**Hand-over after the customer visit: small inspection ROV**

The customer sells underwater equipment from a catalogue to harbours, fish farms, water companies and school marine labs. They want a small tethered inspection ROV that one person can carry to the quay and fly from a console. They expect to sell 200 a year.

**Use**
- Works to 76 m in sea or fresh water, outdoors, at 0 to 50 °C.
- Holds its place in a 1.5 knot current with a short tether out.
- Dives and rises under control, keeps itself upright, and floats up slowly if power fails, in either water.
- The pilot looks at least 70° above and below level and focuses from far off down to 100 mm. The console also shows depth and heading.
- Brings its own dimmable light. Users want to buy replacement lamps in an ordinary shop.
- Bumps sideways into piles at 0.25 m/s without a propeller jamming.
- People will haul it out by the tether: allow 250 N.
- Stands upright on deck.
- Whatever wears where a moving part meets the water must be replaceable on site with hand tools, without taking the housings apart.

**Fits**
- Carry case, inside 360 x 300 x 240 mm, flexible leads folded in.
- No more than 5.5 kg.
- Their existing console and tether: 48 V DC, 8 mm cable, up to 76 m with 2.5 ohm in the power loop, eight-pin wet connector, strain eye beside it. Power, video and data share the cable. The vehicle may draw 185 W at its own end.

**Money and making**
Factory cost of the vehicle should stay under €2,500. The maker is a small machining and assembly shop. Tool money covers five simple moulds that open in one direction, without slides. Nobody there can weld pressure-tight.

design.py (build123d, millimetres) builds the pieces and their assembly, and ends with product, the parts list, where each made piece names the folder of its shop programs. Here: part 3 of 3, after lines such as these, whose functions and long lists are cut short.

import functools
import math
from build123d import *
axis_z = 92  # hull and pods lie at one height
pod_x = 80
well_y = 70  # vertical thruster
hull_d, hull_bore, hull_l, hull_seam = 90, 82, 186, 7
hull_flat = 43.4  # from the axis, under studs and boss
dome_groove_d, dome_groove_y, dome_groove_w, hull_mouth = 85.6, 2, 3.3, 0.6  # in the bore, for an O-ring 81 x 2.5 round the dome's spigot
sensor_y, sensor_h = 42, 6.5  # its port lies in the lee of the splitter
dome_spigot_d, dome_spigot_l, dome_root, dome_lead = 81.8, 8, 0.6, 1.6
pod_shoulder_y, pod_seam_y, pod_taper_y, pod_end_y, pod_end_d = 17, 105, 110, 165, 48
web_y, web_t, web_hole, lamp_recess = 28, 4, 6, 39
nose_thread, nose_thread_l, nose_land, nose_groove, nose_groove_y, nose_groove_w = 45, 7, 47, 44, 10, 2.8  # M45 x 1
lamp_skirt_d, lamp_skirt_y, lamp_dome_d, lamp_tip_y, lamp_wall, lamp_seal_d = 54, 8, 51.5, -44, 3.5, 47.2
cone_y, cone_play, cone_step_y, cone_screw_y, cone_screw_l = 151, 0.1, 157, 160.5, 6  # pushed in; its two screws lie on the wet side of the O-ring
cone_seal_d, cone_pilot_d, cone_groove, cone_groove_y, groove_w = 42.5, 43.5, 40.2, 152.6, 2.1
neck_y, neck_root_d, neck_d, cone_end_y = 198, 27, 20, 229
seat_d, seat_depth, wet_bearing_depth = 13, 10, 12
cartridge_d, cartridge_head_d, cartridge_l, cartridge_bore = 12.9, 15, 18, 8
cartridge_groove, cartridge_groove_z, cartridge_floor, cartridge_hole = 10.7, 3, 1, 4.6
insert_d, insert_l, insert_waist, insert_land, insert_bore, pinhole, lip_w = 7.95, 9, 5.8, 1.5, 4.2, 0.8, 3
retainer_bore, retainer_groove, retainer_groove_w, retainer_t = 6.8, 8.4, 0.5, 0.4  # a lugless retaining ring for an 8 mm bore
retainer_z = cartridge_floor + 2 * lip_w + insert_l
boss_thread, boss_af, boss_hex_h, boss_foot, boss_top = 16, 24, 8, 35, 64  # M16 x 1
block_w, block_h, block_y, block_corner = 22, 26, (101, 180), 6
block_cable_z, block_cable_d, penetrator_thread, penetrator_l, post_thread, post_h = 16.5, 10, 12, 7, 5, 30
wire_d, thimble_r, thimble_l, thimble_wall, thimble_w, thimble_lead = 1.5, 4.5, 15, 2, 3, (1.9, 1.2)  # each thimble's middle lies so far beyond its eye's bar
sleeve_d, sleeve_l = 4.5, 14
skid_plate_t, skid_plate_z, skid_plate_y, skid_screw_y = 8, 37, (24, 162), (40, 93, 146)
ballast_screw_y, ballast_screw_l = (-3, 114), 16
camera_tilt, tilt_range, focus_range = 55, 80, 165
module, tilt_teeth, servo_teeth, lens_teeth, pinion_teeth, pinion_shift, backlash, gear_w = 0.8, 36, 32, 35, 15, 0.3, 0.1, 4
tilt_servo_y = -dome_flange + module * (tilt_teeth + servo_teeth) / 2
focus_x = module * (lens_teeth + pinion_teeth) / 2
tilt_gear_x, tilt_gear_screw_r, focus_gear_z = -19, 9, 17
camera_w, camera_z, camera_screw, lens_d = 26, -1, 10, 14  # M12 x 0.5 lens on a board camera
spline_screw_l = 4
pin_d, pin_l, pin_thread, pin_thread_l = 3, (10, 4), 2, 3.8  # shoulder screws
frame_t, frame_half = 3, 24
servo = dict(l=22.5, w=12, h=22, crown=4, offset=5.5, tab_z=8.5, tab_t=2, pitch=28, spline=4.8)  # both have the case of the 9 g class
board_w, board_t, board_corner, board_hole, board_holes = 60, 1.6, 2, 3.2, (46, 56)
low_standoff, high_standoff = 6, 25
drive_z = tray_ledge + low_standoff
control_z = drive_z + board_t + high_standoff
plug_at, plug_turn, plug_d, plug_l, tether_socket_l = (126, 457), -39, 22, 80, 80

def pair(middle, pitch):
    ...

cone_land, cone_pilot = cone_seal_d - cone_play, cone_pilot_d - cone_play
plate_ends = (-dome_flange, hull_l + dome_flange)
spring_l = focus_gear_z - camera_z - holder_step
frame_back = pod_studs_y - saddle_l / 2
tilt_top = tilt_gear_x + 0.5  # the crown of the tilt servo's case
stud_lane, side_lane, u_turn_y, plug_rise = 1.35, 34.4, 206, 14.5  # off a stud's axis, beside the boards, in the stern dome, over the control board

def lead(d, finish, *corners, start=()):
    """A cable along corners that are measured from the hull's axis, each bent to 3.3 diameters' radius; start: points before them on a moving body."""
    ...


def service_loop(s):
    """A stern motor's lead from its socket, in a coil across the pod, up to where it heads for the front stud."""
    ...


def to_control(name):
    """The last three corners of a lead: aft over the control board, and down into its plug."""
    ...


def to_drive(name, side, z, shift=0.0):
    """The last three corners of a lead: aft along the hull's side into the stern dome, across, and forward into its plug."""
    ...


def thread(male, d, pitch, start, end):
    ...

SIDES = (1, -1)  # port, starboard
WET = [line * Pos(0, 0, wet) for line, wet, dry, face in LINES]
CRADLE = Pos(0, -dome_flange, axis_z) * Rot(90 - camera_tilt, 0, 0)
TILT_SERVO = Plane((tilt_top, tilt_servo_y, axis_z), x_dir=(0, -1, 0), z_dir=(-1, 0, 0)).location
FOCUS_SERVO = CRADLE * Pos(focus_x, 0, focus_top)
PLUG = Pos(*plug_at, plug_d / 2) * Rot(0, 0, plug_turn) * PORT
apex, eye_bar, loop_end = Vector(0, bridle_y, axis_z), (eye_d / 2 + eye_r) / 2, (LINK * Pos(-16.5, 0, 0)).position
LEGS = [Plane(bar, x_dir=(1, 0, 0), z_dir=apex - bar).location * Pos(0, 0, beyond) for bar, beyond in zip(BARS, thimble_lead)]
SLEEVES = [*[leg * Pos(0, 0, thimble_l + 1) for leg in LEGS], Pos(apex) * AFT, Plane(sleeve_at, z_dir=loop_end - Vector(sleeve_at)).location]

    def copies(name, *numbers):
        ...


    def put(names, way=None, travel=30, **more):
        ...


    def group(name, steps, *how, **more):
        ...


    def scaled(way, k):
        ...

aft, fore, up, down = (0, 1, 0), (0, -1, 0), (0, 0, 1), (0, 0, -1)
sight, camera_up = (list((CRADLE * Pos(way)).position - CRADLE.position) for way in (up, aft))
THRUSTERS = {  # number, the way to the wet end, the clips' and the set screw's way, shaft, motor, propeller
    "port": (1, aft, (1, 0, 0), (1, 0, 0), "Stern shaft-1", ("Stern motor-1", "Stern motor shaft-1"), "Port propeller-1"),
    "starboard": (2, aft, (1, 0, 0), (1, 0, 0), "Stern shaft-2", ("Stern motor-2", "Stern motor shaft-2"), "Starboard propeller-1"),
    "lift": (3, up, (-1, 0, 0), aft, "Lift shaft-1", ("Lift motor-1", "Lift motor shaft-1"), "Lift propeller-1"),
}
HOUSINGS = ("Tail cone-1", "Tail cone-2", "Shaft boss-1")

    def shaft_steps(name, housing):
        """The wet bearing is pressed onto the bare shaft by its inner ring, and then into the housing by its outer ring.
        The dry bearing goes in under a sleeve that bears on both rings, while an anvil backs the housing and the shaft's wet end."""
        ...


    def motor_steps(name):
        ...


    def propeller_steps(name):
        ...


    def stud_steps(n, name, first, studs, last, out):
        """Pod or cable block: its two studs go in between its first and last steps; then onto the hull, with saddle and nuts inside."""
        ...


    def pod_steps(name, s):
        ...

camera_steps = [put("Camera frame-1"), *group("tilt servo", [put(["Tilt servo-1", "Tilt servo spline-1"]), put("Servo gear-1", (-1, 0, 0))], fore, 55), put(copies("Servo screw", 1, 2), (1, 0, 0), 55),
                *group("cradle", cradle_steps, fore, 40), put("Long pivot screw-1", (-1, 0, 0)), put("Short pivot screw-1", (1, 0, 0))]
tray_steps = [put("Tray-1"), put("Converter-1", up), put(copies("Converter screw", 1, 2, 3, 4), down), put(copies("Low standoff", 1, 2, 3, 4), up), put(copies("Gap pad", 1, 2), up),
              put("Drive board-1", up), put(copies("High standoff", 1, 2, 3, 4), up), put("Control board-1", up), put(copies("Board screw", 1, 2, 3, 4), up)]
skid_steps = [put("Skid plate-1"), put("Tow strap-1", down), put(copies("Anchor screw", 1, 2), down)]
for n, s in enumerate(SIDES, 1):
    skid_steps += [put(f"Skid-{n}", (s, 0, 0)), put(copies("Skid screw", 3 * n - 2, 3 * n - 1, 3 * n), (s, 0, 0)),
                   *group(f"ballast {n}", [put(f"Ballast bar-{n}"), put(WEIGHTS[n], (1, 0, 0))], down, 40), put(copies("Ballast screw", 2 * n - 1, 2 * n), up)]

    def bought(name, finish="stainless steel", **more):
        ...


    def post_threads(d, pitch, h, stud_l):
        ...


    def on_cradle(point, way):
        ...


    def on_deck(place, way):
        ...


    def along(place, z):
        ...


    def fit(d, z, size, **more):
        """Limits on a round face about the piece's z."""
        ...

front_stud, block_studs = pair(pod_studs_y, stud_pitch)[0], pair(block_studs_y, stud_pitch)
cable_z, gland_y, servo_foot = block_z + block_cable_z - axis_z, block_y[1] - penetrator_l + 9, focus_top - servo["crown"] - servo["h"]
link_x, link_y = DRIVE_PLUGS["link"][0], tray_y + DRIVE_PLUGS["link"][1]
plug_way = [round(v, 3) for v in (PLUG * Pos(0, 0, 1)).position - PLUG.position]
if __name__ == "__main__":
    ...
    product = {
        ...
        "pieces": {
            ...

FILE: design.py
            "Guard screw": bought("ISO4026 M2.5x6"),
            "Dog screw": bought("ISO4026 M3x4"),
            "Gearhead screw": bought("ISO7380 M3x8"),
            "Plate screw": bought("ISO4762 M3x8"),
            "Frame screw": bought("ISO4762 M3x8"),
            "Board screw": bought("ISO7380 M3x6"),
            "Converter screw": bought("ISO7380 M3x8"),
            "Cone screw": bought("ISO10642 M3x6"),
            "Tray screw": bought("button head screw with collar ISO 7380-2 M6 x 10, stainless", grams=4, threads=[thread(True, 6, 1, (0, 0, 0), (0, 0, -10))]),
            "Tab screw": bought("ISO7380 M4x12"),
            "Skid screw": bought("ISO7380 M4x20"),

            "Anchor screw": bought("ISO7380 M5x16"),
            "Stop peg": bought("ISO2338 2x8"),
            "Pinion screw": bought("button head screw with collar M2 x 4, for a servo's spline", "blackened steel", grams=0.3, threads=[thread(True, 2, 0.4, (0, 0, 0), (0, 0, -spline_screw_l))]),
            "Gear screw": bought("TAPPING 2.2x9.5"),
            "Servo screw": bought("TAPPING 2.2x6.5"),
            "Camera screw": bought("TAPPING 2.2x6.5"),
            "Pivot insert": bought("INSERT M2x4", "brass"),
            "Long pivot screw": bought("shoulder screw 3 x 10, M2, stainless", grams=0.9, threads=[thread(True, pin_thread, 0.4, (0, 0, 0), (0, 0, -pin_thread_l))]),
            "Short pivot screw": bought("shoulder screw 3 x 4, M2, stainless", grams=0.6, threads=[thread(True, pin_thread, 0.4, (0, 0, 0), (0, 0, -pin_thread_l))]),
            "Low standoff": bought("hexagon standoff M3 x 6, male-female", "brass", grams=1.3, threads=post_threads(3, 0.5, low_standoff, 6)),
            "High standoff": bought("hexagon standoff M3 x 25, male-female", "brass", grams=5, threads=post_threads(3, 0.5, high_standoff, 6)),
            "Float post": bought("hexagon standoff M5 x 30, male-female, stainless", grams=13, threads=post_threads(post_thread, 0.8, post_h, 8)),
            "Float washer": bought("large washer ISO 7093 M5, stainless", grams=1.4),
            "Float screw": bought("spade thumb screw M5 x 10, stainless", grams=4, threads=[thread(True, post_thread, 0.8, (0, 0, 0), (0, 0, -10))]),
            "Ballast screw": bought("knurled thumb screw M4 x 16, stainless, black head", "black plastic", grams=2.5, threads=[thread(True, 4, 0.7, (0, 0, 0), (0, 0, -ballast_screw_l))]),
        },
        "bodies": {
            "frame": ["Hull tube-1"],
            **{f"{name} propeller": [bar, unit[1], prop, *copies("Bearing inner ring", 2 * n - 1, 2 * n), *[f"{piece}-{n}" for piece in ("Shaft clip", "Drive dog", "Dog screw", "Collet", "Hub bush", "Propeller nut")]]
               for name, (n, _, _, _, bar, unit, prop) in THRUSTERS.items()},
            "camera cradle": ["Camera cradle-1", "Long pivot screw-1", "Short pivot screw-1", "Tilt gear-1", "Camera-1", "Focus spring-1", "Focus servo-1",
                              *copies("Pivot insert", 1, 2), *copies("Gear screw", 1, 2), *copies("Camera screw", 1, 2), *copies("Servo screw", 3, 4)],
            "tilt servo gear": ["Tilt servo spline-1", "Servo gear-1"],
            "lens": ["Camera lens-1", "Lens gear-1", "Stop peg-1"],
            "focus pinion": ["Focus servo spline-1", "Focus pinion-1", "Pinion screw-1"],
        },
        "joins": [
            *[[f"Collet-{n}", bar, "clamp"] for n, _, _, _, bar, _, _ in THRUSTERS.values()],  # the nut draws the slit taper shut along the shaft
            *[[f"Bearing outer ring-{2 * n - k}", housing, "press"] for n, housing in enumerate(HOUSINGS, 1) for k in (0, 1)],
            *[[f"Bearing inner ring-{2 * n - k}", bar, "press"] for n, _, _, _, bar, _, _ in THRUSTERS.values() for k in (0, 1)],  # a light press on the ground shaft, drawn at its nominal size
            *[[f"Cartridge O-ring-{n}", housing, "press"] for n, housing in enumerate(HOUSINGS, 1)],  # the ring's squeeze holds the cartridge, which pulls out by hand
            *[[f"Hub bush-{n}", prop, "press"] for n, *_, prop in THRUSTERS.values()],  # knurled
            *[[f"Lip seal-{n}", f"Cartridge body-{(n + 1) // 2}", "press"] for n in range(1, 7)],
            *[[f"Halogen lamp-{n}", f"Lamp socket-{n}", "press"] for n in (1, 2)],  # the socket's springs grip the pins
            *[[cap, "Float-1", "weld"] for cap in (*copies("Float disc", 1, 2), "Stern plug-1")],  # spin-welded
            ["Servo gear-1", "Tilt servo spline-1", "press"], ["Focus pinion-1", "Focus servo spline-1", "press"], ["Lens gear-1", "Camera lens-1", "press"],  # splines and the lens's knurl are drawn plain
            *[[insert_copy, "Camera cradle-1", "press"] for insert_copy in copies("Pivot insert", 1, 2)],  # set hot
            ["Stop peg-1", "Lens gear-1", "press"], ["Thimble-1", "Cable block-1", "linked"], ["Thimble-2", "Tow strap-1", "linked"],
            ["Desiccant-1", "Saddle-2", "glue"], *[[pad, "Tray-1", "glue"] for pad in copies("Gap pad", 1, 2)], ["Converter-1", "Drive board-1", "solder"],
        ],
        "joints": [
            *[{"name": f"{name} thruster", "type": "hinge", "on": "frame", "moves": f"{name} propeller", "at": list(WET[n - 1].position), "axis": list(wet)} for name, (n, wet, *_) in THRUSTERS.items()],
            {"name": "camera tilt", "type": "hinge", "on": "frame", "moves": "camera cradle", "at": list(CRADLE.position), "axis": [-1, 0, 0], "range": [-tilt_range - camera_tilt, tilt_range - camera_tilt]},
            {"name": "tilt servo", "type": "hinge", "on": "frame", "moves": "tilt servo gear", "at": list(TILT_SERVO.position), "axis": [-1, 0, 0]},
            {"name": "focus", "type": "screw", "pitch": 0.5, "on": "camera cradle", "moves": "lens", "at": list(CRADLE.position), "axis": sight, "range": [-focus_range, focus_range]},
            {"name": "focus servo", "type": "hinge", "on": "camera cradle", "moves": "focus pinion", "at": list(FOCUS_SERVO.position), "axis": sight},
        ],
        "stops": [{"joint": "focus", "at": end, "between": ["Stop peg-1", "Camera cradle-1"]} for end in (-focus_range, focus_range)],
        "couples": [
            {"follows": "tilt servo", "drive": "camera tilt", "ratio": -tilt_teeth / servo_teeth, "between": ["Servo gear-1", "Tilt gear-1"]},
            {"follows": "focus servo", "drive": "focus", "ratio": -lens_teeth / pinion_teeth, "between": ["Focus pinion-1", "Lens gear-1"]},
        ],
        "springs": [{"copy": "Focus spring-1", "from": ["camera cradle", list((CRADLE * Pos(0, 0, focus_gear_z - spring_l)).position)], "to": ["lens", list((CRADLE * Pos(0, 0, focus_gear_z)).position)]}],
        "drives": [
            {"joint": "port thruster", "by": list(THRUSTERS["port"][5]), "rated": 0.19, "peak": 0.28, "speed": 10800},
            {"joint": "starboard thruster", "by": list(THRUSTERS["starboard"][5]), "rated": 0.19, "peak": 0.28, "speed": 10800},
            {"joint": "lift thruster", "by": list(THRUSTERS["lift"][5]), "rated": 0.05, "peak": 0.12, "speed": 19200},
            {"joint": "camera tilt", "by": ["Tilt servo-1", "Tilt servo spline-1"], "rated": 0.08, "peak": 0.2, "speed": 300},
            {"joint": "focus", "by": ["Focus servo-1", "Focus servo spline-1"], "rated": 0.2, "peak": 0.7, "speed": 150},  # peg and finger bear the peak, so that it never reaches the lens's thread
        ],
        # The skid plate goes between the tabs of the rings, which lie on the domes' flanges: its length and the hull's are held alike.
        # Bores, lands and grooves of the radial seals have fit limits, which hold after anodising. The main domes keep 0.2 to 0.31 of play, and their O-rings 11 % of squeeze on the slack side.
        "tolerances": {
            "Skid plate": {"general": "ISO 2768-mK", "datums": [[0, plate_ends[0], 0], [0, skid_screw_y[1], -skid_plate_t / 2]], "features": [{"at": [0, plate_ends[1], 0], "place": 0.05}]},
            "Hull tube": {"general": "ISO 2768-mK", "datums": [[0, hull_flat, 0], [0, hull_bore / 2, hull_l / 2]],
                          "features": [{"at": [0, hull_flat, hull_l], "place": 0.05}, fit(hull_bore, dome_spigot_l, "H8"),
                                       *[fit(dome_groove_d, z, "H9", ra=0.8) for z in pair(hull_l / 2, hull_l - 2 * dome_groove_y - dome_groove_w)]]},
            "Main dome": {"general": "ISO 2768-mK", "features": [fit(dome_spigot_d, -dome_spigot_l / 2, "h8", ra=0.8)]},
            "Pod tube": {"general": "ISO 2768-mK", "features": [fit(cone_seal_d, cone_groove_y, "H8", ra=0.8), fit(cone_pilot_d, cone_screw_y, "H8"),
                                                                fit(nose_land, pod_shoulder_y - 2, "h8"), fit(nose_groove, nose_groove_y + 1, "h9", ra=0.8)]},
            "Lamp dome": {"general": "ISO 2768-mK", "features": [fit(lamp_seal_d, nose_groove_y, "H9", ra=0.8)]},
            "Tail cone": {"general": "ISO 2768-mK", "features": [fit(cone_land, cone_step_y - 1, "h8"), fit(cone_pilot, cone_screw_y, "h8"), fit(cone_groove, cone_groove_y + 1, "h9", ra=0.8),
                                                                 fit(seat_d, cone_end_y - seat_depth / 2, "H8", ra=0.8)]},
            "Shaft boss": {"general": "ISO 2768-mK", "features": [fit(seat_d, boss_top - seat_depth / 2, "H8", ra=0.8)]},
            "Cartridge body": {"general": "ISO 2768-mK", "features": [fit(cartridge_d, seat_depth - 2, "h9"), fit(cartridge_groove, cartridge_groove_z + 1, "h9", ra=0.8),
                                                                      fit(cartridge_bore, cartridge_l / 2, "H8", ra=0.8), fit(retainer_groove, retainer_z + retainer_t / 2, "H11")]},
            "Cartridge insert": {"general": "ISO 2768-mK", "features": [fit(insert_d, insert_land / 2, "h9")]},
        },
        # Supply. The console's main switch is the stop; the thrusters also stop when the CAN link is lost.
        #   48 V, 5.4 A: console > up to 76 m of tether, two 20 AWG cores a pole (2.5 ohm) > whip > plug, 8 A fuse and suppressor on the drive board > converter (18 to 75 V), where 34 V are left.
        #   24 V, 7.1 A: converter > shunt > three DRV8870 bridges > port and starboard motor (2.9 A limit), lift motor (2.2 A); slow 2.5 A fuse, choke and one MOSFET, which a comparator chops so that cold filaments draw 2.3 A > both lamps in series (1.7 A).
        #     At 7.1 A in all, a limiter on the board lowers the bridges' limits, so the rail stays up when all start or stall together. Rated thrust with lamps takes 6.9 A.
        #     The controller reads each bridge's current and throttles a motor to its rated current; it stops only a fouled one, which still draws that at a quarter of its voltage after two seconds.
        #     The lamps need water to cool their domes: the controller gives them full power only while the depth sensor reads 0.3 m or more.
        #     In air, or if the sensor is silent, they burn for 20 s as a check and then at 30 %; without the controller they are off.
        #   5 V, 2 A: 1 A fuse and regulator on the drive board > link cable > control board > camera, tilt servo (potentiometer), focus servo (magnetic encoder, serial bus).
        #     At each switch-on the focus servo runs the lens out to its stop at a fifth of its torque, and counts its turns from there.
        #   3.3 V, 0.1 A: regulator on the control board > controller, compass, depth sensor (I2C).
        #   Signals: CAN pair and balanced video pair, control board <> whip.
        # Each lead is drawn as one cable with its return: twisted pairs for the 48 V, motors and lamps, three cores to servos and camera,
        # four to the depth sensor, five to the whip, and a ribbon of twelve between the boards
        "cables": [
            *[lead(2.4, colour, *first, (s * pod_x, front_stud, z), (s * 18.5, front_stud, z), (s * 18.5, 88, z), (s * side_lane, 111, z), *to_drive(f"{name} pod", s, z, -s * z), start=loop)
              for name, s in zip(THRUSTERS, SIDES)
              for colour, z, first, loop in (("red plastic", stud_lane, [], service_loop(s)), ("white plastic", -stud_lane, [(s * pod_x, web_y, -stud_lane)], []))],
            lead(2, "red plastic", (0, well_y + 10.8, -30), (0, 92, -30), (12, 92, 4.2), (side_lane, 111, 4.2), *to_drive("lift motor", 1, 4.2)),
            lead(3.2, "orange plastic", (0, gland_y, cable_z + 2.2), (0, block_studs[0], cable_z + 2.2), (0, block_studs[0], 19), (-side_lane, 137, 14), (-side_lane, 176, 5), *to_drive("supply", -1, 5)),
            lead(2, "blue plastic", (0, gland_y, cable_z - 1.6), (0, block_studs[1], cable_z - 1.6), (0, block_studs[1], control_z + board_t + plug_rise), *to_control("tether")[1:]),
            lead(1.2, "grey rubber", (link_x, link_y, drive_z + board_t), (link_x, link_y, -5), (link_x, link_y - 9, -5), (link_x, link_y - 9, 21), (link_x, link_y, 21), (link_x, link_y, control_z + board_t)),
            lead(1.6, "black plastic", (0, sensor_y, hull_flat - 11), (0, sensor_y, 8), (-22, sensor_y, 8), (-22, 88, 8), *to_control("depth")),
            lead(2, "grey rubber", (tilt_top + servo["crown"] + servo["h"], tilt_servo_y, 2), (15, tilt_servo_y, 2), (15, 40, 6), (16, 56, 6), (16, 88, 6), *to_control("tilt")),
            lead(2, "grey rubber", (19, frame_back - frame_t, 9), (19, 88, 9), *to_control("focus"),
                 start=[on_cradle((focus_x, -servo["offset"], z), -1) for z in (servo_foot, servo_foot - 2)]),
            lead(1.8, "yellow plastic", (22.5, frame_back - frame_t, 7), (22.5, 88, 7), *to_control("camera"),
                 start=[on_cradle((0, 0, camera_z - 2), -1), on_cradle((0, 0, -7), -1)]),
            # The whip (460 long); the bridle and the strain wire with its loop (360), of jacketed stainless rope, which take the tether's pull from any side with the whip still slack; the tether's boot.
            {"d": 8, "finish": "black rubber", "through": [on_deck((0, block_y[1] + 20, axis_z + cable_z), aft), on_deck((0, 240, axis_z + cable_z - 2), (0, 1, -0.2)), on_deck((-16, 385, 85), (-0.1, 1, -0.65)),
                                                           on_deck((-2, 482, 30), (0.8, 1, -0.45)), on_deck((58, 486, 16), (1, -0.3, -0.1)), on_deck(PLUG.position, plug_way)]},
            *[{"d": wire_d, "finish": "black plastic", "through": [along(leg, thimble_l), along(leg, (apex - leg.position).length)]} for leg in LEGS],
            {"d": wire_d, "finish": "black plastic", "through": [along(SLEEVES[2], 0), along(SLEEVES[2], sleeve_l), on_deck((26, 352, 56), (0.7, 0.8, -0.5)), on_deck((79, 371, 48), (1, -0.2, -0.2)),
                                                                 along(SLEEVES[3], 0), along(SLEEVES[3], sleeve_l), on_deck(loop_end, plug_way)]},
            {"d": wire_d, "finish": "black plastic", "through": [along(SLEEVES[3], sleeve_l), on_deck((238, 343, 12), (0.87, -0.48, -0.1)), on_deck(loop_end, (0.4, -0.9, -0.1))]},
            {"d": 13, "finish": "black rubber", "through": [on_deck((PLUG * Pos(0, 0, plug_l + tether_socket_l)).position, plug_way), on_deck((324, 346, 6.5), (1, -0.15, 0))]},
            {"d": 18, "finish": "black rubber", "through": [on_deck((265, 349, 10.3), (1, -0.3, 0)), on_deck((278, 346, 9.5), (1, -0.15, 0))]},  # the thick end of its braided grip
        ],
        # Leads go through the studs before their plugs are fitted. Set screws and socket screws in metal get thread lock; thumb screws and acorn nuts stay free for service.
        # The stud nuts take 6 N m from a crowfoot wrench through the hull's open ends; the rod nuts, which squeeze no seal, take 0.3 N m.
        # The converter is soldered once it and the drive board are screwed down. The tray is carried in above the bore and lowered into its grease; then the leads are plugged from astern.
        "order": [
            put("Hull tube-1"),
            *pod_steps("port", 1), *pod_steps("starboard", -1),
            *stud_steps(3, "cable block", [put("Cable block-1")], copies("Block stud", 1, 2), [put("Cable penetrator-1", aft), put("Float post-1", up)], up),
            put("Desiccant-1", path=[[8, 0, 0], scaled(fore, 90)]),
            *group("lift drive", [put("Motor saddle-1"), *motor_steps("lift")], fore, 110),
            put(["Boss O-ring-1", "Sensor O-ring-1"], up), *group("lift boss", shaft_steps("lift", "Shaft boss-1"), up, 30), put("Depth sensor-1", up),
            *group("camera", camera_steps, fore, 45), put(copies("Frame screw", 1, 2), fore, 55),
            *group("tray", tray_steps, path=[scaled(up, 1.5), scaled(aft, 95)]), put(copies("Tray O-ring", 1, 2), down), put(copies("Tray screw", 1, 2), down),
            put("Dome O-ring-1", fore), put("Main dome-1", fore, 40), put("Dome ring-1", fore, 50), *group("skids", skid_steps, down, 30), put(copies("Tab screw", 1, 2), fore),
            put("Dome O-ring-2", aft), put("Main dome-2", aft, 50), put("Dome ring-2", aft, 50), put(copies("Tab screw", 3, 4), aft),
            put(copies("Tie rod", 1, 2), fore, 220), put(copies("Rod nut", 1, 2), fore), put(copies("Rod nut", 3, 4), aft),
            put(copies("Propeller guard", 1, 2), aft, 60), put("Guard screw-1", (0.259, 0, -0.966), 12), put("Guard screw-2", (-0.259, 0, -0.966), 12),
            put("Flow splitter-1", up, 50), put("Keeper ring-1", up, 40),
            *propeller_steps("port"), *propeller_steps("starboard"), *propeller_steps("lift"),
            *group("float", [put("Float-1"), put("Float core-1", in_place="poured"), put(copies("Float disc", 1, 2), up), put("Stern plug-1", aft)], up, 90), put("Float washer-1", up), put("Float screw-1", up),
            put("Tether plug-1", up), put("Tether socket-1", plug_way), put("Quick link-1", up),
            put(copies("Thimble", 1, 2), in_place="opened"), put(copies("Wire sleeve", 1, 2, 3, 4), in_place="threaded"),
        ],
        "show": [
            {"light": True, "seconds": 0.5},
            {"move": {"lift thruster": -1440, "camera tilt": -camera_tilt}, "seconds": 1.5, "steady": True},
            {"move": {"port thruster": -1440, "starboard thruster": 1440, "lift thruster": -2160, "camera tilt": -camera_tilt - 60, "focus": 150}, "seconds": 2, "steady": True},
            {"move": {"port thruster": -2520, "starboard thruster": 360, "lift thruster": -720, "camera tilt": 0, "focus": -30}, "seconds": 2, "steady": True},
        ],
        "spec": {"grams": 4200, "size": [None, None, 212], "volts": 48, "watts": 185, "ip": 68, "depth_m": 76, "use": "outdoor, wet", "celsius": [0, 50]},
    }
